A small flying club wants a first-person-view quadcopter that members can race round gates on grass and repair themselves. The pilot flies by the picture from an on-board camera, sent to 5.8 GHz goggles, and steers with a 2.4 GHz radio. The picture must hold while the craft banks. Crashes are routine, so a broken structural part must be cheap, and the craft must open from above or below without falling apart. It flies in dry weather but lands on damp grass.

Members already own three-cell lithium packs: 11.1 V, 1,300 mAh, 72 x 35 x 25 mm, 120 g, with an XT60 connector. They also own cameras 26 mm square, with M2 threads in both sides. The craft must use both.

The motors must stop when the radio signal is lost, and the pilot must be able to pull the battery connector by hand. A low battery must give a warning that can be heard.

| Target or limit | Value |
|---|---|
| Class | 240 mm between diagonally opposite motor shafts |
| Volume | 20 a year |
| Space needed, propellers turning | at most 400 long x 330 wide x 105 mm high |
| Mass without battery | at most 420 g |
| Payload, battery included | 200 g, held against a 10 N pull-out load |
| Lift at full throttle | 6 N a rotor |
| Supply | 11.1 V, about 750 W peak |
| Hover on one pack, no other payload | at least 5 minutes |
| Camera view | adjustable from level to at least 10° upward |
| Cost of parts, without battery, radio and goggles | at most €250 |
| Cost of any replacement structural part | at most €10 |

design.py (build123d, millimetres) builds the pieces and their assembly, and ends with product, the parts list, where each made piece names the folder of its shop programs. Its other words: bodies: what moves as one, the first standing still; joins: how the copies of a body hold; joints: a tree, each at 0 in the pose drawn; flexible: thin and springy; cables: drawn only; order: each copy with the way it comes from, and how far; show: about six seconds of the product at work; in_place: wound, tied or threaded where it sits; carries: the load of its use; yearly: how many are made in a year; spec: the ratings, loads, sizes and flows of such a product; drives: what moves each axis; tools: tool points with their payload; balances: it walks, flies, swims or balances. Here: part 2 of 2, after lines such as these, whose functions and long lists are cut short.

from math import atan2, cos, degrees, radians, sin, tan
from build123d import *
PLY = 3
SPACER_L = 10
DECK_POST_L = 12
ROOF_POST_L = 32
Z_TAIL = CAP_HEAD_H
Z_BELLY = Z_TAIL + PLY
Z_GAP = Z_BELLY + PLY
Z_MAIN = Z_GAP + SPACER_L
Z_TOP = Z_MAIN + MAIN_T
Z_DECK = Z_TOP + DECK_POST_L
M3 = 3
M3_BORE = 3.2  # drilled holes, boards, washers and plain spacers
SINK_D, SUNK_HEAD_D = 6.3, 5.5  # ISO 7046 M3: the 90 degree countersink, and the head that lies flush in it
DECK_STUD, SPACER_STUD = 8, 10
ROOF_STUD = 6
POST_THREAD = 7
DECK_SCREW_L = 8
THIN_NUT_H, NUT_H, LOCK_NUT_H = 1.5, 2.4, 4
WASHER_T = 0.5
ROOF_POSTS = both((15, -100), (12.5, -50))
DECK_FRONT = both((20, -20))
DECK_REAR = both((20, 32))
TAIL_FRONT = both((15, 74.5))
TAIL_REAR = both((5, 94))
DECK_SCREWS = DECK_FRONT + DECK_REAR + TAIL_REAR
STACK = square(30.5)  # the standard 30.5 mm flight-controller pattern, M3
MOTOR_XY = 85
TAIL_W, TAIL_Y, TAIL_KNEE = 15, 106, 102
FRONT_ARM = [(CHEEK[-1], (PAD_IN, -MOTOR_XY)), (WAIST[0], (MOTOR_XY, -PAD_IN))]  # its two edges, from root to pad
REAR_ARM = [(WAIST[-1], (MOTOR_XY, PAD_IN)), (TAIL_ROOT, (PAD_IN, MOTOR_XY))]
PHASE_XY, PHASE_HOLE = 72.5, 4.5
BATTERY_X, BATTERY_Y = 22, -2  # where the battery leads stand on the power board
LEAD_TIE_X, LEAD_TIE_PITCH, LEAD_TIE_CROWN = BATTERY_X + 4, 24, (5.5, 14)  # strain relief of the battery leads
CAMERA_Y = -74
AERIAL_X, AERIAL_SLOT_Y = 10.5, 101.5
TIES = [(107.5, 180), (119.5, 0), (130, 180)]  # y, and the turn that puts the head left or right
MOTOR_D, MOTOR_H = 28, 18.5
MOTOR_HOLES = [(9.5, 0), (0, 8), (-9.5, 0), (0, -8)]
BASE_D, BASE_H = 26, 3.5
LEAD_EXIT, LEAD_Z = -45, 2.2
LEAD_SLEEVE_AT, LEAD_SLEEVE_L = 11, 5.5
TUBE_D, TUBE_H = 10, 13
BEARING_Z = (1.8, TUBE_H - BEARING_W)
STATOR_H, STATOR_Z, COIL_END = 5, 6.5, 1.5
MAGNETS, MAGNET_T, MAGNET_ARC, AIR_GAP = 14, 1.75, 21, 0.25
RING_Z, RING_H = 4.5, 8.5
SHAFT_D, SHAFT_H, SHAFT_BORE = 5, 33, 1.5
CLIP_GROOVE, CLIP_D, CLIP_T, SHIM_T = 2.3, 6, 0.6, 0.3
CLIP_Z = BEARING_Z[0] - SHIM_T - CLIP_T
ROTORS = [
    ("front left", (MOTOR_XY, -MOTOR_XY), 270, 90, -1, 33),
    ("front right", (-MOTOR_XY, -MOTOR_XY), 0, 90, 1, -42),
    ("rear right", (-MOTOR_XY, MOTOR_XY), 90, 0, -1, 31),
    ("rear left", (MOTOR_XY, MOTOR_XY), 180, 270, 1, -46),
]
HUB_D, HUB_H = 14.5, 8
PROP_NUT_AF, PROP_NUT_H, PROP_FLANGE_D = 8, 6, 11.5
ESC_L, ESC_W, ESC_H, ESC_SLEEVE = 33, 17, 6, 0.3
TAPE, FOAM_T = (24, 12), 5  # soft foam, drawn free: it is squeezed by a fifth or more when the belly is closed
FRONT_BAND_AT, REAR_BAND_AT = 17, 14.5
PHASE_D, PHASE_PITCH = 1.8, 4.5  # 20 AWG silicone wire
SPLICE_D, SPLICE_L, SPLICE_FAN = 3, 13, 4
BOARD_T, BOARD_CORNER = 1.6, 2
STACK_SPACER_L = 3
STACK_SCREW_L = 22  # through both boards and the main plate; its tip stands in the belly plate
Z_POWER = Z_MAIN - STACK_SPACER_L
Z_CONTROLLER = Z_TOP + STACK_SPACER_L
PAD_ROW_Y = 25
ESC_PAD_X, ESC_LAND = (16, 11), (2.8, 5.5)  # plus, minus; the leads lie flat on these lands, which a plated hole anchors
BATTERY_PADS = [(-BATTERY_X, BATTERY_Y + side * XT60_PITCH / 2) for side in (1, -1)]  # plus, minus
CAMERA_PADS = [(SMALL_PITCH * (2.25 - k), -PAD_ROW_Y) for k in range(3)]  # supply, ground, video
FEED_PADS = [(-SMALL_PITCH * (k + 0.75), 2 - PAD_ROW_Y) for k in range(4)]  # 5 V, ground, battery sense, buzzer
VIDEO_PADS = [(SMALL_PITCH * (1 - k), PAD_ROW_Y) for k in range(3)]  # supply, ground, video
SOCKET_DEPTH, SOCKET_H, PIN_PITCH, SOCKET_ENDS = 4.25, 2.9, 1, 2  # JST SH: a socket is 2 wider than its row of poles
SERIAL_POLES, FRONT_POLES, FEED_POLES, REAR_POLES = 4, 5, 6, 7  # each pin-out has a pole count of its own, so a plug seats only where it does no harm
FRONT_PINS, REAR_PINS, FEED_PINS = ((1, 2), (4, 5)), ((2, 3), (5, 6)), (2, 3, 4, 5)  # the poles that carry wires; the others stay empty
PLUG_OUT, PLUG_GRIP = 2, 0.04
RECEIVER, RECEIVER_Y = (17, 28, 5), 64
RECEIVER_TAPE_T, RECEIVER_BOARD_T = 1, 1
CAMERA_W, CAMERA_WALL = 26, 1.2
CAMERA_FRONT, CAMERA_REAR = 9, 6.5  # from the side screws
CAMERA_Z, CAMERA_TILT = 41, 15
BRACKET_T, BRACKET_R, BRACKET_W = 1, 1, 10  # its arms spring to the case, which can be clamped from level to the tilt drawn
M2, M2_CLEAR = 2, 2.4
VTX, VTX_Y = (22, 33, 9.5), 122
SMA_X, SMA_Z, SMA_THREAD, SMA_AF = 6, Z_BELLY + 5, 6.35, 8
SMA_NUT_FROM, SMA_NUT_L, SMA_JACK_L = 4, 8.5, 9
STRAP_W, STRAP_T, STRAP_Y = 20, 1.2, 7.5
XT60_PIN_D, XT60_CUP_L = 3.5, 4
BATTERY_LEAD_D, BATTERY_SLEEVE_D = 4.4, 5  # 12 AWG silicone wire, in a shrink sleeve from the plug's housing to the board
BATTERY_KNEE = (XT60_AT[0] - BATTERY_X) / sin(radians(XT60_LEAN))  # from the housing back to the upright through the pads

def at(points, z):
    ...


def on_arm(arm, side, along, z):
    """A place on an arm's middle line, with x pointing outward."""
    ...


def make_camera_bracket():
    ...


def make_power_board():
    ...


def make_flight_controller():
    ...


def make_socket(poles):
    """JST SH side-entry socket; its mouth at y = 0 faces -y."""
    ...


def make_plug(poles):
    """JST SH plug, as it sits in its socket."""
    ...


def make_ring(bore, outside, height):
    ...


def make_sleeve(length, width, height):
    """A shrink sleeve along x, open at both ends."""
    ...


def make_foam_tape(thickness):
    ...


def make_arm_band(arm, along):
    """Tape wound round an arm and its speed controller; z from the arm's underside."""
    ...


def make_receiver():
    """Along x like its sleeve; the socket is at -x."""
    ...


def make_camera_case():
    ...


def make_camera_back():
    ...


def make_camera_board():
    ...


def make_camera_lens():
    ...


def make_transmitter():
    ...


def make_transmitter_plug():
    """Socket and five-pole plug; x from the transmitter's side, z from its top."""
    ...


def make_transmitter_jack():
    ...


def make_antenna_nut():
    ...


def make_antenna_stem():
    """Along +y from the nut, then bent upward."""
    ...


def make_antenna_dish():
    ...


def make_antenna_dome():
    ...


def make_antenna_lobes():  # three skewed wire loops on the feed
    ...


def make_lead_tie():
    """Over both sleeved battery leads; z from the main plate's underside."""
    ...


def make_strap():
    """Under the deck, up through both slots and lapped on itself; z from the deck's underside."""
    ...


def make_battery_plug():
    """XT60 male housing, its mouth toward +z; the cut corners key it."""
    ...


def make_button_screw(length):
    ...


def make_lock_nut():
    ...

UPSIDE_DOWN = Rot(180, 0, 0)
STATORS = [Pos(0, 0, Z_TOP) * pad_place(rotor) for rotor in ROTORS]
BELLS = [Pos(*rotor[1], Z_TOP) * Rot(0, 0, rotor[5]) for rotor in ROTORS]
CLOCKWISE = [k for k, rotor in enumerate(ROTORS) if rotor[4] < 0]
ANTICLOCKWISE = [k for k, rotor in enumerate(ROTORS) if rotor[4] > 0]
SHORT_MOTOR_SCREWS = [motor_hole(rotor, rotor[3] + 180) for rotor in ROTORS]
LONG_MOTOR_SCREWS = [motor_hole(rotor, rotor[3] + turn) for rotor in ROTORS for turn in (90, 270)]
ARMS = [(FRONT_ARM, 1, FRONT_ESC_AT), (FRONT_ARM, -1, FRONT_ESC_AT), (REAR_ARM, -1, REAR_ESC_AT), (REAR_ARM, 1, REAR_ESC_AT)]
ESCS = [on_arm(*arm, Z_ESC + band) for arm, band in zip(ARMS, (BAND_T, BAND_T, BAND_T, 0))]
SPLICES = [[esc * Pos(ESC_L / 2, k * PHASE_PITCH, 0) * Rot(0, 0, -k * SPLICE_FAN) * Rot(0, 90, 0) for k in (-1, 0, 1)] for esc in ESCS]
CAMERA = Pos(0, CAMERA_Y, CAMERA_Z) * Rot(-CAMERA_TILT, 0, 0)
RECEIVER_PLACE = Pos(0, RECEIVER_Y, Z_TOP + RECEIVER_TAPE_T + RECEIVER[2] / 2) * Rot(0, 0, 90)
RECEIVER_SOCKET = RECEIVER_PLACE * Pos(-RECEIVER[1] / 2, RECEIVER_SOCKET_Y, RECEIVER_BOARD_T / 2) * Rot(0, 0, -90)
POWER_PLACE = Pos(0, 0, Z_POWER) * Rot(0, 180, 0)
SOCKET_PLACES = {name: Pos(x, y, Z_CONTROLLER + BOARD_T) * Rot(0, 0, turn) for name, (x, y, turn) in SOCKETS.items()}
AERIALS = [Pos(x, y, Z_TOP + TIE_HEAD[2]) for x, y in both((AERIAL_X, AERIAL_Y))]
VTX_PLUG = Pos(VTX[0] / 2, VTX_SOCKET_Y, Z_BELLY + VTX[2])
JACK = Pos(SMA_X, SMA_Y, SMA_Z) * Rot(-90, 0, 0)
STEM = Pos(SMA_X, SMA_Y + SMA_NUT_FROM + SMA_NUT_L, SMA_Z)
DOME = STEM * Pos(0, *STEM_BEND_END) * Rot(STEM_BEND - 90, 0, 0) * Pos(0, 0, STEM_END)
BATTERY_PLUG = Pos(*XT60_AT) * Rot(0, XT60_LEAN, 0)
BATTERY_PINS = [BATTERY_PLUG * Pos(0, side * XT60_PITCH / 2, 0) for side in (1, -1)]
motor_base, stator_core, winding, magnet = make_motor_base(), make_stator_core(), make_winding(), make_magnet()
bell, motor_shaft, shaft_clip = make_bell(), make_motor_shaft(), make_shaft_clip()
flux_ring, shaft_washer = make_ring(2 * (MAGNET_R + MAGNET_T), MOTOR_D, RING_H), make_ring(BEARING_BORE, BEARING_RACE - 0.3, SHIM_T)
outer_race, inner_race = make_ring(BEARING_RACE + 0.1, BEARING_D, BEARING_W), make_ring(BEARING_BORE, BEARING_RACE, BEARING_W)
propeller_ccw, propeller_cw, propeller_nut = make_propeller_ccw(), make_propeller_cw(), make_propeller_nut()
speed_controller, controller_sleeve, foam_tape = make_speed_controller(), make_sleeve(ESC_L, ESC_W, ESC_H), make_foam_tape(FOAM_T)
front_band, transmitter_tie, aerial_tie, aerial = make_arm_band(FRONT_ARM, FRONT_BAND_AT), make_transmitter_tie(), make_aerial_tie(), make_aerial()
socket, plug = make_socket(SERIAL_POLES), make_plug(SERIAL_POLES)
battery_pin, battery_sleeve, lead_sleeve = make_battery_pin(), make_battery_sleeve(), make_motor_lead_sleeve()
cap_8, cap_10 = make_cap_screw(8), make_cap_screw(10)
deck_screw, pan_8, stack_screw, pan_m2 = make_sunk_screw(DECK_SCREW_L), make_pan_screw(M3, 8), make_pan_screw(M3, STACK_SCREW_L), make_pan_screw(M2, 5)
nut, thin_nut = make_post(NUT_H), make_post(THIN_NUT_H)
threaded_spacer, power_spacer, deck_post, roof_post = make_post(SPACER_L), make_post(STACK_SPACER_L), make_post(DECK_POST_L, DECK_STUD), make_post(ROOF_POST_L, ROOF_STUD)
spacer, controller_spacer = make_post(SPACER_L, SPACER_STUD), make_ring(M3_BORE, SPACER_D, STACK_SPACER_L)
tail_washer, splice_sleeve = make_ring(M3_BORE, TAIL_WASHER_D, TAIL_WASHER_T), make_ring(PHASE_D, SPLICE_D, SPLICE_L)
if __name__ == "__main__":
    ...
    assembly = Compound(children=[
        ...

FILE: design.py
        *[place * Pos(0, 0, STATOR_Z) * stator_core for place in STATORS],  # Stator core
        *[place * Pos(0, 0, STATOR_Z) * winding for place in STATORS],  # Winding
        *[place * Rot(0, 0, LEAD_EXIT) * Pos(LEAD_SLEEVE_AT, 0, LEAD_Z) * lead_sleeve for place in STATORS],  # Motor lead sleeve
        *[place * Pos(0, 0, z) * outer_race for place in STATORS for z in BEARING_Z],  # Bearing outer ring
        *[place * Pos(0, 0, z) * inner_race for place in BELLS for z in BEARING_Z],  # Bearing inner ring
        *[place * motor_shaft for place in BELLS],  # Motor shaft
        *[place * Pos(0, 0, CLIP_Z + CLIP_T) * shaft_washer for place in BELLS],  # Shaft washer
        *[place * Pos(0, 0, CLIP_Z) * shaft_clip for place in BELLS],  # Shaft clip
        *[place * bell for place in BELLS],  # Bell
        *[place * Pos(0, 0, RING_Z) * flux_ring for place in BELLS],  # Flux ring
        *[place * Rot(0, 0, k * 360 / MAGNETS) * Pos(0, 0, STATOR_Z - 0.5) * magnet for place in BELLS for k in range(MAGNETS)],  # Magnet
        *[BELLS[k] * Pos(0, 0, MOTOR_H) * propeller_cw for k in CLOCKWISE],  # Propeller CW
        *[BELLS[k] * Pos(0, 0, MOTOR_H) * propeller_ccw for k in ANTICLOCKWISE],  # Propeller CCW
        *[place * Pos(0, 0, MOTOR_H + HUB_H) * propeller_nut for place in BELLS],  # Propeller nut
        *[place * UPSIDE_DOWN * cap_8 for place in at(SHORT_MOTOR_SCREWS, Z_MAIN)],  # Short motor screw
        *[place * UPSIDE_DOWN * cap_10 for place in at(LONG_MOTOR_SCREWS, Z_MAIN - NUT_H)],  # Long motor screw
        *[place * nut for place in at(LONG_MOTOR_SCREWS, Z_MAIN - NUT_H)],  # Distance nut
        *[place * speed_controller for place in ESCS],  # Speed controller
        *[place * controller_sleeve for place in ESCS],  # Speed controller sleeve
        *[place * Pos(0, 0, 0.5) * splice_sleeve for three in SPLICES for place in three],  # Splice sleeve
        *[on_arm(*arm, Z_MAIN) * foam_tape for arm in ARMS],  # Foam tape
        *[on_arm(FRONT_ARM, side, FRONT_BAND_AT, Z_MAIN) * front_band for side in (1, -1)],  # Front arm band
        on_arm(REAR_ARM, -1, REAR_BAND_AT, Z_MAIN) * make_arm_band(REAR_ARM, REAR_BAND_AT),  # Rear arm band-1
        *[place * threaded_spacer for place in at(TAIL_FRONT + DECK_REAR + TAIL_REAR, Z_GAP)],  # Threaded spacer
        *[place * spacer for place in at(ROOF_POSTS, Z_GAP) + [top * UPSIDE_DOWN for top in at(TAIL_REAR, Z_DECK)]],  # Spacer
        *[place * tail_washer for place in at(TAIL_REAR, Z_TOP)],  # Tail washer
        *[place * UPSIDE_DOWN * deck_post for place in at(DECK_FRONT + DECK_REAR, Z_DECK)],  # Deck post
        *[place * nut for place in at(DECK_FRONT, Z_MAIN - NUT_H)],  # Deck post nut
        *[place * roof_post for place in at(ROOF_POSTS, Z_TOP)],  # Roof post
        *[place * deck_screw for place in at(DECK_SCREWS, Z_DECK + PLY)],  # Deck screw
        *[place * UPSIDE_DOWN * pan_8 for place in at(ROOF_POSTS, Z_BELLY)],  # Nose screw
        *[place * UPSIDE_DOWN * cap_8 for place in at(DECK_REAR, Z_BELLY)],  # Belly screw
        *[place * UPSIDE_DOWN * cap_10 for place in at(TAIL_FRONT + TAIL_REAR, Z_TAIL)],  # Tail screw
        *[place * cap_8 for place in at(TAIL_FRONT, Z_TOP)],  # Spacer screw
        POWER_PLACE * make_power_board(),  # Power board-1
        *[place * power_spacer for place in at(STACK, Z_POWER)],  # Power board spacer
        Pos(0, 0, Z_CONTROLLER) * make_flight_controller(),  # Flight controller-1
        *[place * controller_spacer for place in at(STACK, Z_TOP)],  # Controller spacer
        *[place * stack_screw for place in at(STACK, Z_CONTROLLER + BOARD_T)],  # Stack screw
        *[place * thin_nut for place in at(STACK, Z_POWER - BOARD_T - THIN_NUT_H)],  # Stack nut
        SOCKET_PLACES["front motors"] * make_socket(FRONT_POLES),  # Front throttle socket-1
        SOCKET_PLACES["front motors"] * make_plug(FRONT_POLES),  # Front throttle plug-1
        SOCKET_PLACES["rear motors"] * make_socket(REAR_POLES),  # Rear throttle socket-1
        SOCKET_PLACES["rear motors"] * make_plug(REAR_POLES),  # Rear throttle plug-1
        SOCKET_PLACES["feed"] * make_socket(FEED_POLES),  # Feed socket-1
        SOCKET_PLACES["feed"] * make_plug(FEED_POLES),  # Feed plug-1
        SOCKET_PLACES["receiver"] * socket,  # Signal socket-1
        *[place * plug for place in (SOCKET_PLACES["receiver"], RECEIVER_SOCKET)],  # Signal plug
        RECEIVER_PLACE * make_receiver(),  # Receiver-1
        RECEIVER_SOCKET * socket,  # Receiver socket-1
        RECEIVER_PLACE * Pos(SOCKET_DEPTH / 2, 0, 0) * make_sleeve(RECEIVER[1] - SOCKET_DEPTH, RECEIVER[0], RECEIVER[2]),  # Receiver sleeve-1
        RECEIVER_PLACE * Pos(SOCKET_DEPTH / 2, 0, -RECEIVER[2] / 2) * make_foam_tape(RECEIVER_TAPE_T),  # Receiver tape-1
        *[place * aerial_tie for place in AERIALS],  # Aerial tie
        *[place * aerial for place in AERIALS],  # Aerial
        Pos(0, CAMERA_Y, Z_TOP) * make_camera_bracket(),  # Camera bracket-1
        Pos(0, CAMERA_Y, Z_TOP + BRACKET_T) * make_button_screw(12),  # Bracket screw-1
        Pos(0, CAMERA_Y, Z_MAIN - WASHER_T) * make_ring(M3_BORE, 7, WASHER_T),  # Bracket washer-1
        Pos(0, CAMERA_Y, Z_MAIN - WASHER_T) * UPSIDE_DOWN * make_lock_nut(),  # Bracket nut-1
        CAMERA * make_camera_case(),  # Camera case-1
        CAMERA * make_camera_back(),  # Camera back-1
        CAMERA * make_camera_board(),  # Camera board-1
        CAMERA * make_camera_lens(),  # Camera lens-1
        *[Pos(side * (CAMERA_W / 2 + BRACKET_T), CAMERA_Y, CAMERA_Z) * Rot(0, side * 90, 0) * pan_m2 for side in (1, -1)],  # Camera screw
        Pos(0, VTX_Y, Z_BELLY) * make_transmitter(),  # Transmitter-1
        VTX_PLUG * make_transmitter_plug(),  # Transmitter plug-1
        JACK * make_transmitter_jack(),  # Transmitter jack-1
        *[Pos(0, y, Z_TAIL) * Rot(0, 0, turn) * transmitter_tie for y, turn in TIES],  # Transmitter tie
        JACK * Pos(0, 0, SMA_NUT_FROM) * make_antenna_nut(),  # Antenna nut-1
        STEM * make_antenna_stem(),  # Antenna stem-1
        DOME * make_antenna_dish(),  # Antenna dish-1
        DOME * make_antenna_dome(),  # Antenna dome-1
        DOME * make_antenna_lobes(),  # Antenna lobes-1
        Pos(0, STRAP_Y, Z_DECK) * make_strap(),  # Battery strap-1
        BATTERY_PLUG * make_battery_plug(),  # Battery plug-1
        *[place * battery_pin for place in BATTERY_PINS],  # Battery pin
        *[place * battery_sleeve for place in BATTERY_PINS],  # Battery lead sleeve
        Pos(LEAD_TIE_X, BATTERY_Y, Z_MAIN) * make_lead_tie(),  # Lead tie-1
    ])


# ======== Wiring


def point(place, x=0, y=0, z=0):
    return (place * Pos(x, y, z)).position


def lead(d, colour, corners, tight=()):
    """A wire from the first corner to the last. Those between are rounded as widely as their legs allow, the tight ones to three diameters."""
    corners = [Vector(c) for c in corners]
    legs = [b - a for a, b in zip(corners, corners[1:])]
    turns = [0, *[tan(radians(come.get_angle(go) / 2)) + 1e-6 for come, go in zip(legs, legs[1:])], 0]
    widest = [leg.length / (turns[k] + turns[k + 1]) for k, leg in enumerate(legs)]
    spots = [(corners[0], legs[0])]
    for k, (come, go) in enumerate(zip(legs, legs[1:])):
        cut = turns[k + 1] * min((3.1 if k + 1 in tight else 10) * d, widest[k], widest[k + 1])
        spots += [(corners[k + 1] - come.normalized() * cut, come), (corners[k + 1] + go.normalized() * cut, go)]
    spots.append((corners[-1], legs[-1]))
    spots = [a for a, b in zip(spots, spots[1:]) if (a[0] - b[0]).length > 0.3] + spots[-1:]
    return {"d": d, "finish": f"{colour} rubber", "through": [["frame", [round(v, 2) for v in spot], [round(v, 3) for v in way.normalized()]] for spot, way in spots]}


def phase_leads():
    """Out of the motor's base, round the pad's edge, down through the arm and in to the speed controller."""
    # Seen from the motor's axis, outward positive: x, y, z, the step from lead to lead, and the middle lead's rise.
    loop = [(-7.5, 7.5, LEAD_Z, -1.27, -1.27, 0), (-11.6, 11.6, LEAD_Z, -1.27, -1.27, 0), (-16.8, 16.8, LEAD_Z, -0.95, -1.6, 0), (-24.3, 7, 3.5, 1.4, -0.5, 1), (-21.5, -7, 5.4, 0.8, 0.7, 1.6)]
    for (_, (x, y), *_), splices in zip(ROTORS, SPLICES):
        sx, sy = x / MOTOR_XY, y / MOTOR_XY
        for k in (-1, 0, 1):
            top = [(x + sx * (u + k * du), y + sy * (v + k * dv), Z_TOP + z + rise * (k == 0)) for u, v, z, du, dv, rise in loop]
            hole = Vector(sx * (PHASE_XY + (0.92 if k == 0 else -0.46) + 0.44 * k), sy * (PHASE_XY + (-0.5 if k == 0 else 0.25) + 0.8 * k))
            splice = splices[1 + round(k * sx * sy)]
            end = point(splice, z=SPLICE_L + 1.5)
            yield lead(PHASE_D, "black", [*top, hole + (0, 0, top[-1][2]), hole + (0, 0, end.Z), end, point(splice)], tight=(5, 6))


def pin(socket, poles, number, out=0):
    """Where a wire enters a signal plug, or so far before it."""
    return point(socket, (number - (poles + 1) / 2) * PIN_PITCH, -PLUG_OUT - out, SOCKET_H / 2)


def controller_leads():
    """Each speed controller's supply from the power board, and its signal pair from the flight controller."""
    d = 2  # 18 AWG
    land, over_board = Z_POWER - BOARD_T - d / 2, Z_POWER + 1.2
    for esc, (arm, side, _) in zip(ESCS, ARMS):
        end = -1 if arm is FRONT_ARM else 1
        for pad_x, across, colour in zip(ESC_PAD_X, (-3.5, 3.5), ("red", "black")):
            across *= side * end
            clear = point(esc, -ESC_L / 2 - 4.5, across)
            past_spacer = (side * (pad_x / 2 + 11 if end < 0 else pad_x - 1.5), end * 38, land)
            yield lead(d, colour, [point(esc, -ESC_L / 2, across), clear, past_spacer, (side * pad_x, end * (PAD_ROW_Y + 5), land), (side * pad_x, end * PAD_ROW_Y, land)])
        socket, poles, pins = (SOCKET_PLACES["front motors"], FRONT_POLES, FRONT_PINS) if end < 0 else (SOCKET_PLACES["rear motors"], REAR_POLES, REAR_PINS)
        for k, colour in enumerate(("white", "black")):
            number = pins[0 if side * end > 0 else 1][k]
            drop = pin(socket, poles, number, 4.5)
            yield lead(0.9, colour, [pin(socket, poles, number), drop, (drop.X, drop.Y, over_board), (side * (12 + k), end * 37, over_board), point(esc, -ESC_L / 2 - 4, side * end * (0.5 - k), 2.2),
                                     point(esc, -ESC_L / 2, side * end * (0.5 - k), 0.8)], tight=(1, 2))


def other_leads():
    for pad, place in zip(BATTERY_PADS, BATTERY_PINS):
        yield lead(BATTERY_LEAD_D, "black", [point(POWER_PLACE, *pad), point(place, z=-BATTERY_KNEE), point(place, z=-XT60_CUP_L)], tight=(1,))
    feed, receiver = SOCKET_PLACES["feed"], SOCKET_PLACES["receiver"]
    for k, colour in enumerate(("red", "black", "orange", "blue")):
        drop, pad = pin(feed, FEED_POLES, FEED_PINS[k], 3.8), point(POWER_PLACE, *FEED_PADS[k])
        yield lead(0.9, colour, [pin(feed, FEED_POLES, FEED_PINS[k]), drop, (drop.X, drop.Y, Z_TOP), pad + (0, 0, 2), pad], tight=(1,))
    for k, colour in enumerate(("black", "red", "white", "yellow")):
        near, far = (receiver, SERIAL_POLES, k + 1), (RECEIVER_SOCKET, SERIAL_POLES, SERIAL_POLES - k)
        yield lead(0.9, colour, [pin(*near), pin(*near, 10), pin(*far, 8), pin(*far)])
    for k, colour in enumerate(("red", "black", "yellow")):
        pad, plug = point(POWER_PLACE, *VIDEO_PADS[k], BOARD_T), point(VTX_PLUG, 3, 1.5 * (k - 1), -2)
        yield lead(1.2, colour, [plug, plug + (6 + 1.3 * k, 0, 0), (19.5 + 1.3 * k, 98, plug.Z), (8 + 1.3 * k, 84, plug.Z), (pad.X, 62, plug.Z), pad + (0, 12, -4), pad + (0, 0, -4), pad], tight=(6,))
    for k, colour in enumerate(("red", "black", "white")):
        pad = point(POWER_PLACE, *CAMERA_PADS[k])
        back = [point(CAMERA, 2 * k - 5, CAMERA_REAR + out, -3) for out in (10, 2.5)]
        yield lead(1.2, colour, [pad, pad + (0, 0, 3), (pad.X, pad.Y - 2, Z_TOP + 4), (pad.X + (-3, 2, -1.5)[k], -41, Z_TOP + 4 + k), *back], tight=(2,))
    for side in (1, -1):
        rx = point(RECEIVER_PLACE, RECEIVER[1] / 2, -side * 5)
        yield lead(1.1, "black", [rx, rx + (0, 4, 0), (side * (AERIAL_X + 0.5), 90, rx.Z), (side * AERIAL_X, 98, rx.Z + 0.5), (side * AERIAL_X, TAIL_Y - 2.2, rx.Z + 2)])


# ======== Product


def names(piece, *numbers):
    return [f"{piece}-{n}" for n in numbers]


def first(piece, count):
    return names(piece, *range(1, count + 1))


def thread(male, d, pitch, z0, z1):
    return {"male": male, "d": d, "pitch": pitch, "from": [0, 0, z0], "to": [0, 0, z1]}


def stator_parts(k):
    return [f"Motor base-{k + 1}", f"Stator core-{k + 1}", f"Winding-{k + 1}", f"Motor lead sleeve-{k + 1}", *names("Bearing outer ring", 2 * k + 1, 2 * k + 2)]


def rotor_parts(k):
    return [f"Bell-{k + 1}", f"Flux ring-{k + 1}", f"Motor shaft-{k + 1}", f"Shaft washer-{k + 1}", f"Shaft clip-{k + 1}", *names("Bearing inner ring", 2 * k + 1, 2 * k + 2),
            *names("Magnet", *range(MAGNETS * k + 1, MAGNETS * (k + 1) + 1))]


def propeller(k):
    return f"Propeller CW-{CLOCKWISE.index(k) + 1}" if k in CLOCKWISE else f"Propeller CCW-{ANTICLOCKWISE.index(k) + 1}"


def put(copies, way, travel=40):
    return {"put": copies, "from": list(way), "travel": travel}


def spin(turns, seconds, yaw=0):
    """Diagonal rotors turn alike; yaw speeds one pair up and slows the other."""
    return {"move": {rotor[0]: 360 * (rotor[4] * turns + yaw) for rotor in ROTORS}, "seconds": seconds, "steady": True}


UP, DOWN = (0, 0, 1), (0, 0, -1)
FULL_THRUST = 6  # newtons a rotor
MOTOR = "brushless outrunner motor 2205 2300 KV, 11.1 V 190 W"
ESC = "brushless speed controller 30 A, 7.4 to 16.8 V"
RX = "radio receiver 2.4 GHz with telemetry, 4 to 6 V 0.3 W"
FPV_CAMERA = "FPV camera 26 x 26, 5 to 17 V 1 W"
TRANSMITTER = "video transmitter 5.8 GHz 600 mW 32 channels, 7 to 24 V 3 W"
ANTENNA = "circularly polarised antenna 5.8 GHz, SMA"
XT60_MALE = "XT60 male plug 60 A"
NYLON = {"material": "PA6", "finish": "#efe6d8 plastic"}
BLACK_NYLON = {"material": "PA6", "finish": "black plastic"}
SHRINK = {"material": "rubber", "finish": "#33302c rubber"}
VARNISHED_PLY = {"material": "plywood", "finish": "maple"}  # clear varnish on faces, edges and holes; the roof gets it after its posts are glued in
TAPES = [*first("Foam tape", 4), "Receiver tape-1"]
BOARD_SOCKETS = ["Front throttle socket-1", "Rear throttle socket-1", "Feed socket-1", "Signal socket-1"]
PLUGS = ["Front throttle plug-1", "Rear throttle plug-1", "Feed plug-1", *first("Signal plug", 2)]
CAMERA_PARTS = ["Camera case-1", "Camera back-1", "Camera board-1", "Camera lens-1"]
TRANSMITTER_PARTS = ["Transmitter-1", "Transmitter plug-1", "Transmitter jack-1"]
ANTENNA_PARTS = ["Antenna nut-1", "Antenna stem-1", "Antenna dish-1", "Antenna dome-1", "Antenna lobes-1"]

product = {
    "name": "Laser-cut 240-class FPV quadcopter",
    "yearly": 20,
    "pieces": {
        "Main plate": {"folder": "main_plate", "material": "plywood", "finish": "#b5282c paint"},
        "Belly plate": {"folder": "belly_plate", **VARNISHED_PLY},
        "Tail plate": {"folder": "tail_plate", **VARNISHED_PLY},
        "Battery deck": {"folder": "battery_deck", **VARNISHED_PLY},
        "Camera roof": {"folder": "camera_roof", **VARNISHED_PLY},
        "Camera bracket": {"folder": "camera_bracket", "material": "aluminium 5052-H32", "finish": "black paint"},
        "Power board": {"folder": "power_board", "material": "FR4"},
        "Flight controller": {"folder": "flight_controller", "material": "FR4"},
        "Motor base": {"bought": MOTOR, "material": "aluminium 6061-T6", "finish": "black paint", "grams": 4,
                       "threads": [{"male": False, "d": M3, "pitch": 0.5, "from": [x, y, 0], "to": [x, y, BASE_H]} for x, y in MOTOR_HOLES]},
        "Stator core": {"bought": MOTOR, "material": "electrical steel M270-35A", "finish": "#2fa583 paint", "grams": 6},
        "Winding": {"bought": MOTOR, "material": "copper", "finish": "copper", "grams": 4},
        "Motor lead sleeve": {"bought": MOTOR, **SHRINK, "grams": 0.03},
        "Bearing outer ring": {"bought": MOTOR, "material": "bearing steel 100Cr6", "finish": "steel", "grams": 0.4},
        "Bearing inner ring": {"bought": MOTOR, "material": "bearing steel 100Cr6", "finish": "steel", "grams": 0.2},
        "Motor shaft": {"bought": MOTOR, "material": "stainless steel 420", "finish": "stainless steel", "grams": 3,
                        "threads": [thread(True, SHAFT_D, 0.8, SHAFT_H, MOTOR_H + HUB_H - 3)]},
        "Shaft washer": {"bought": MOTOR, "material": "brass C260", "finish": "brass", "grams": 0.02},
        "Shaft clip": {"bought": MOTOR, "material": "spring steel", "finish": "steel", "grams": 0.1},
        "Bell": {"bought": MOTOR, "material": "aluminium 6061-T6", "finish": "black paint", "grams": 2.5},
        "Flux ring": {"bought": MOTOR, "material": "mild steel S235", "finish": "black paint", "grams": 5},
        "Magnet": {"bought": MOTOR, "material": "neodymium", "finish": "nickel", "grams": 0.33},
        "Propeller CW": {"bought": "propeller 5 x 4.5 inch, square tip, clockwise", "material": "PC", "finish": "#ffb000 plastic", "grams": 3.8},
        "Propeller CCW": {"bought": "propeller 5 x 4.5 inch, square tip, anticlockwise", "material": "PC", "finish": "#ffb000 plastic", "grams": 3.8},
        "Propeller nut": {"bought": "flanged nylon-insert lock nut M5", "material": "aluminium 7075-T6", "finish": "chrome", "grams": 0.7, "threads": [thread(False, SHAFT_D, 0.8, 0, PROP_NUT_H)]},
        # The steel screws in aluminium threads (motor, belly, tail and spacer screws) are set with threadlocker, which is no piece here
        "Short motor screw": {"bought": "ISO4762 M3x8", "finish": "blackened steel"},
        "Long motor screw": {"bought": "ISO4762 M3x10", "finish": "blackened steel"},
        "Distance nut": {"bought": "ISO4032 M3"},
        "Speed controller": {"bought": ESC, "material": "FR4", "finish": "black plastic", "grams": 6.5},
        "Speed controller sleeve": {"bought": ESC, "material": "PVC", "finish": "clear", "grams": 0.5},
        "Splice sleeve": {"bought": f"shrink sleeve {SPLICE_D} x {SPLICE_L}", **SHRINK, "grams": 0.08},
        "Foam tape": {"bought": f"double-sided soft foam tape 24 x 12 x {FOAM_T}", "material": "foam", "finish": "black foam", "grams": 0.2},
        "Front arm band": {"bought": "insulating tape, slit 4 wide", "material": "PVC", "finish": "#303030 plastic", "flexible": True, "grams": 0.15},
        "Rear arm band": {"bought": "insulating tape, slit 4 wide", "material": "PVC", "finish": "#303030 plastic", "flexible": True, "grams": 0.15},
        # Each post's stud passes through the main plate into its nut, spacer or post, so the frame stays whole with deck or belly off. Tips that meet in a spacer stand 2 or more apart.
        "Threaded spacer": {"bought": "aluminium hexagon spacer M3 x 10, female-female", "material": "aluminium 6061-T6", "finish": "aluminium", "grams": 0.55,
                            "threads": [thread(False, M3, 0.5, 0, SPACER_L)]},
        "Spacer": {"bought": "nylon hexagon spacer M3 x 10, male-female, long stud", **NYLON, "grams": 0.32,
                   "threads": [thread(False, M3, 0.5, 0, POST_THREAD), thread(True, M3, 0.5, SPACER_L + SPACER_STUD, SPACER_L)]},
        "Deck post": {"bought": "nylon hexagon spacer M3 x 12, male-female", **NYLON, "grams": 0.35,
                      "threads": [thread(False, M3, 0.5, 0, POST_THREAD), thread(True, M3, 0.5, DECK_POST_L + DECK_STUD, DECK_POST_L)]},
        "Deck post nut": {"bought": "ISO4032 M3", **NYLON},
        "Roof post": {"bought": "nylon hexagon spacer M3 x 32, male-female", **NYLON, "grams": 0.9,
                      "threads": [thread(False, M3, 0.5, 0, POST_THREAD), thread(True, M3, 0.5, ROOF_POST_L + ROOF_STUD, ROOF_POST_L)]},
        "Tail washer": {"bought": "nylon spacing washer 3.2 x 8 x 2", **BLACK_NYLON, "grams": 0.1},
        "Deck screw": {"bought": f"countersunk screw ISO 7046 M3x{DECK_SCREW_L}, cross recess", **NYLON, "grams": 0.08, "threads": [thread(True, M3, 0.5, -DECK_SCREW_L, (M3 - SINK_D) / 2)]},
        "Nose screw": {"bought": "ISO7045 M3x8", **NYLON},
        "Belly screw": {"bought": "ISO4762 M3x8", "finish": "blackened steel"},
        "Tail screw": {"bought": "ISO4762 M3x10", "finish": "blackened steel"},
        "Spacer screw": {"bought": "ISO4762 M3x8", "finish": "blackened steel"},
        "Power board spacer": {"bought": "nylon hexagon spacer M3 x 3, female-female", **NYLON, "grams": 0.07, "threads": [thread(False, M3, 0.5, 0, STACK_SPACER_L)]},
        "Controller spacer": {"bought": "nylon spacer 3.2 x 6 x 3", **NYLON, "grams": 0.07},
        "Stack screw": {"bought": f"ISO7045 M3x{STACK_SCREW_L}", **NYLON},
        "Stack nut": {"bought": "ISO4035 M3", **NYLON},  # jams the power board against the threaded spacer, which locks both
        "Front throttle socket": {"bought": "JST SH socket SM05B-SRSS-TB", **NYLON, "grams": 0.12},
        "Front throttle plug": {"bought": "JST SH plug SHR-05V-S", "material": "PA6", "finish": "white plastic", "grams": 0.06},
        "Rear throttle socket": {"bought": "JST SH socket SM07B-SRSS-TB", **NYLON, "grams": 0.16},
        "Rear throttle plug": {"bought": "JST SH plug SHR-07V-S", "material": "PA6", "finish": "white plastic", "grams": 0.08},
        "Feed socket": {"bought": "JST SH socket SM06B-SRSS-TB", **NYLON, "grams": 0.14},
        "Feed plug": {"bought": "JST SH plug SHR-06V-S", "material": "PA6", "finish": "white plastic", "grams": 0.07},
        "Signal socket": {"bought": "JST SH socket SM04B-SRSS-TB", **NYLON, "grams": 0.1},
        "Signal plug": {"bought": "JST SH plug SHR-04V-S", "material": "PA6", "finish": "white plastic", "grams": 0.05},
        "Receiver": {"bought": RX, "material": "FR4", "finish": "#27364a plastic", "grams": 3},
        "Receiver socket": {"bought": RX, **NYLON, "grams": 0.1},
        "Receiver sleeve": {"bought": RX, "material": "PVC", "finish": "clear", "grams": 0.4},
        "Receiver tape": {"bought": f"double-sided foam tape 24 x 12 x {RECEIVER_TAPE_T}", "material": "foam", "finish": "black foam", "grams": 0.1},
        "Aerial tie": {"bought": "cable tie 2.5 x 120", **BLACK_NYLON, "flexible": True, "grams": 0.35},
        "Aerial": {"bought": "aerial 2.4 GHz in yellow shrink sleeve", "material": "PVC", "finish": "#f2dc1c plastic", "flexible": True, "grams": 0.6},
        "Bracket screw": {"bought": "ISO7380 M3x12"},
        "Bracket washer": {"bought": "ISO7089 M3"},
        "Bracket nut": {"bought": "ISO10511 M3"},
        "Camera case": {"bought": FPV_CAMERA, "material": "ABS", "finish": "#f2640f plastic", "grams": 3,
                        "threads": [{"male": False, "d": M2, "pitch": 0.4, "from": [side * CAMERA_W / 2, 0, 0], "to": [side * (CAMERA_W / 2 - 4), 0, 0]} for side in (1, -1)]},
        "Camera back": {"bought": FPV_CAMERA, "material": "ABS", "finish": "black plastic", "grams": 1},
        "Camera board": {"bought": FPV_CAMERA, "material": "FR4", "finish": "green plastic", "grams": 3},
        "Camera lens": {"bought": FPV_CAMERA, "material": "glass", "finish": "black plastic", "grams": 5},
        "Camera screw": {"bought": "ISO7045 M2x5", "finish": "blackened steel"},
        "Transmitter": {"bought": TRANSMITTER, "material": "FR4", "finish": "#26282a plastic", "grams": 7},
        "Transmitter plug": {"bought": TRANSMITTER, "material": "PA6", "finish": "white plastic", "grams": 0.3},
        "Transmitter jack": {"bought": TRANSMITTER, "material": "brass C360", "finish": "gold", "grams": 1.7, "threads": [thread(True, SMA_THREAD, 25.4 / 36, SMA_JACK_L, 2)]},
        "Transmitter tie": {"bought": "cable tie 2.5 x 100", **BLACK_NYLON, "flexible": True, "grams": 0.25},
        "Antenna nut": {"bought": ANTENNA, "material": "brass C360", "finish": "gold", "grams": 2.5, "threads": [thread(False, SMA_THREAD, 25.4 / 36, 0, SMA_JACK_L - SMA_NUT_FROM)]},
        "Antenna stem": {"bought": ANTENNA, "material": "PVC", "finish": "white plastic", "grams": 3},
        "Antenna dish": {"bought": ANTENNA, "material": "ABS", "finish": "white plastic", "grams": 1.1},
        "Antenna dome": {"bought": ANTENNA, "material": "ABS", "finish": "white plastic", "grams": 1.2},
        "Antenna lobes": {"bought": ANTENNA, "material": "copper", "finish": "copper", "grams": 1.3},
        "Battery strap": {"bought": "hook-and-loop battery strap 20 x 220", "material": "fabric", "finish": "#2b2a27 fabric", "grams": 3.5},
        "Battery plug": {"bought": XT60_MALE, "material": "PA6", "finish": "#f5c400 plastic", "grams": 1.5},
        "Battery pin": {"bought": XT60_MALE, "material": "brass C360", "finish": "gold", "grams": 1},
        "Battery lead sleeve": {"bought": f"shrink sleeve {BATTERY_SLEEVE_D} mm, cut to length", **SHRINK, "grams": 0.15},
        "Lead tie": {"bought": "cable tie 2.5 x 100", **BLACK_NYLON, "flexible": True, "grams": 0.25},
    },
    "bodies": {"frame": ["Main plate-1"], **{f"{rotor[0]} rotor": [*rotor_parts(k), propeller(k), f"Propeller nut-{k + 1}"] for k, rotor in enumerate(ROTORS)}},
    "joins": [
        *[[tape, "Main plate-1", "glue"] for tape in TAPES],
        *[[sleeve, tape, "glue"] for sleeve, tape in zip([*first("Speed controller sleeve", 4), "Receiver sleeve-1"], TAPES)],
        *[[post, "Camera roof-1", "glue"] for post in first("Roof post", 4)],
        *[[band, "Main plate-1", "tie"] for band in [*first("Front arm band", 2), "Rear arm band-1"]],  # adhesive tape, wound on
        *[[tie, "Main plate-1", "tie"] for tie in [*first("Aerial tie", 2), "Lead tie-1"]],
        *[[tie, held, "tie"] for tie in first("Transmitter tie", 3) for held in ("Tail plate-1", "Transmitter-1")],
        *[[f"Aerial-{n}", f"Aerial tie-{n}", "crimp"] for n in (1, 2)],  # shrunk on by heat
        *[[socket, "Flight controller-1", "solder"] for socket in BOARD_SOCKETS],
        *[[f"Battery lead sleeve-{n}", f"Battery pin-{n}", "crimp"] for n in (1, 2)],  # shrunk on by heat
        *[[plug, socket, "press"] for plug, socket in zip(PLUGS, [*BOARD_SOCKETS, "Receiver socket-1"])],  # held by its detent ribs and sprung contacts, and pulled by hand
        ["Battery strap-1", "Battery deck-1", "tie"],  # it slides in its slots and closes on itself by hook and loop
    ],
    "joints": [{"name": name, "type": "hinge", "on": "frame", "moves": f"{name} rotor", "at": [*xy, Z_TOP + TUBE_H / 2], "axis": [0, 0, 1]} for name, xy, *_ in ROTORS],
    # Direct drive, 4.15 mN m per ampere: 11 A rated, 17 A peak; 25,000 rpm without load on three cells.
    "drives": [{"joint": rotor[0], "by": [f"Stator core-{k + 1}", f"Bell-{k + 1}"], "rated": 0.045, "peak": 0.07, "speed": 150000, "brake": False} for k, rotor in enumerate(ROTORS)],
    "tools": [{"on": "Battery deck-1", "at": [0, STRAP_Y, Z_DECK + PLY], "payload_kg": 0.2}],
    "carries": [{"on": ["Battery deck-1"], "newtons": 10}],  # battery and payload in a pull-out at 5 g
    "balances": True,  # it has no legs: switched off, it lies on its screw heads, about a degree nose-down
    # Rails
    #   Battery, 11.1 V, 10 A in a hover, 68 A in a burst: three-cell pack on the XT60, two sleeved 12 AWG leads to the power board's planes.
    #   Video, 11.1 V, 0.4 A: fuse and LC filter on the power board, to camera (0.1 A) and transmitter (0.3 A).
    #   5 V, 0.5 A: step-down converter on the power board, to its buzzer and by the feed plug to the flight controller.
    #   4.7 V, 0.2 A: feed and USB, each through its own Schottky diode, to the receiver and the regulator. USB alone reaches no other rail.
    #   3.3 V, 0.1 A: regulator on the flight controller, for processor and gyro.
    # Loads
    #   Each motor, 2.5 A in a hover and 17 A peak: its own 20 AWG phase leads, which lie in the rotor's wash, to a 30 A speed controller; two 18 AWG leads from the power board;
    #     throttle from one of the processor's timer outputs by a signal pair. No brake, no encoder: the controller senses the idle phase.
    #   Gyro and accelerometer: on the flight controller's SPI bus. Battery voltage: third wire of the feed plug, from a divider.
    #   Buzzer, 30 mA: on the power board, over the belly's centre hole; its transistor is switched by the feed plug's fourth wire.
    #   Receiver: supply, ground, serial commands and telemetry from the flight controller; two coaxial aerial leads.
    #   Camera: supply, ground and video to the power board, which passes the video on to the transmitter.
    # Protection
    #   Stop: disarming by radio or loss of signal ends the throttle pulses; pulling the XT60 takes the power from motors and video, with USB plugged in too.
    #   Low battery: from 3.5 V a cell the buzzer sounds, and the pilot's radio reads the voltage. The speed controllers' own cut-off is set off, so that no rotor stops alone.
    #   USB: a TVS array behind the socket clamps both data lines and its supply.
    #   Plugs: the front throttle leads have five poles, the rear seven, the feed six, and both serial ports four with one pin-out (ground, 5 V, transmit, receive).
    #   Wet: both boards are lacquered, all but pads, sockets and buzzer, and the joints once soldered; silicone closes the ends of the speed controllers' and the receiver's sleeves.
    #   The motor rail still lacks its fuse, which holds up release; the speed controllers limit only at stall and heat. The 5 V converter limits its own current.
    #   The pack is the pilot's own, with its rubber grip pad, and none is fitted. Centred between the rotors it lies flat, 5 clear of the roof, and brings the centre of mass to 6 behind their centre.
    "cables": [*phase_leads(), *controller_leads(), *other_leads()],

    "order": [
        {"put": ["Main plate-1"]},
        *[put(stator_parts(k) + rotor_parts(k), UP) for k in range(4)],
        put(first("Short motor screw", 4), DOWN),
        {"group": "screws with nuts", "steps": [{"put": first("Long motor screw", 8)}, put(first("Distance nut", 8), UP)]},
        put(["@screws with nuts"], DOWN),
        put(first("Foam tape", 4), DOWN),
        *[put([f"Speed controller-{n}", f"Speed controller sleeve-{n}"], DOWN) for n in range(1, 5)],
        {"put": first("Splice sleeve", 12), "in_place": "threaded"},
        {"put": [*first("Front arm band", 2), "Rear arm band-1"], "in_place": "wound"},
        {"group": "controller", "steps": [{"put": ["Flight controller-1"]}, put(BOARD_SOCKETS, UP)]},
        put(first("Controller spacer", 4), UP),
        put(["@controller"], UP),
        put(first("Stack screw", 4), UP),
        put(first("Power board spacer", 4), DOWN),
        put(first("Deck post", 4), UP),
        put([*first("Deck post nut", 2), *names("Threaded spacer", 3, 4)], DOWN),
        put(["Power board-1"], DOWN),
        put(first("Stack nut", 4), DOWN),
        put(["Battery plug-1", *first("Battery pin", 2)], (1, 0, 0), 20),
        {"put": first("Battery lead sleeve", 2), "in_place": "threaded"},
        {"put": ["Lead tie-1"], "in_place": "tied"},
        put(["Front throttle plug-1", "Feed plug-1"], (0, -1, 0), 10),
        put(["Rear throttle plug-1", "Signal plug-1"], (0, 1, 0), 10),
        put(["Receiver tape-1"], UP),
        put(["Receiver-1", "Receiver socket-1", "Receiver sleeve-1"], UP),
        put(["Signal plug-2"], (0, -1, 0), 10),
        {"put": first("Aerial tie", 2), "in_place": "tied"},
        {"put": first("Aerial", 2), "in_place": "threaded"},
        put(["Camera bracket-1"], UP),
        put(["Bracket screw-1"], UP),
        put(["Bracket washer-1"], DOWN),
        put(["Bracket nut-1"], DOWN),
        put(CAMERA_PARTS, UP),
        put(["Camera screw-1"], (1, 0, 0), 10),
        put(["Camera screw-2"], (-1, 0, 0), 10),
        put(first("Spacer screw", 2), UP),
        put(names("Threaded spacer", 1, 2), DOWN),
        put(first("Tail washer", 2), UP),
        put(names("Spacer", 5, 6), UP),
        put(names("Threaded spacer", 5, 6), DOWN),
        put(["Battery deck-1"], UP),
        put(first("Deck screw", 6), UP),
        {"put": ["Battery strap-1"], "in_place": "threaded"},
        {"group": "roof", "steps": [{"put": ["Camera roof-1"]}, put(first("Roof post", 4), DOWN)]},
        put(["@roof"], UP),
        put(first("Spacer", 4), DOWN),
        put(["Belly plate-1"], DOWN),
        put([*first("Nose screw", 4), *first("Belly screw", 2)], DOWN),
        {"group": "tail", "steps": [{"put": ["Tail plate-1"]}, put(TRANSMITTER_PARTS, UP), {"put": first("Transmitter tie", 3), "in_place": "tied"}]},
        put(["@tail"], DOWN),
        put(first("Tail screw", 4), DOWN),
        put(ANTENNA_PARTS, (0, 1, 0), 20),
        put([propeller(k) for k in range(4)], UP),
        put(first("Propeller nut", 4), UP),
    ],
    "show": [spin(1, 1.5), spin(4, 1.5), spin(10, 1.5), spin(16, 1.5, yaw=2)],
    "spec": {"grams": 365, "volts": 11.1, "watts": 750,
             "loads": [{"on": base, "newtons": FULL_THRUST, "way": [0, 0, 1]} for base in first("Motor base", 4)]},
}
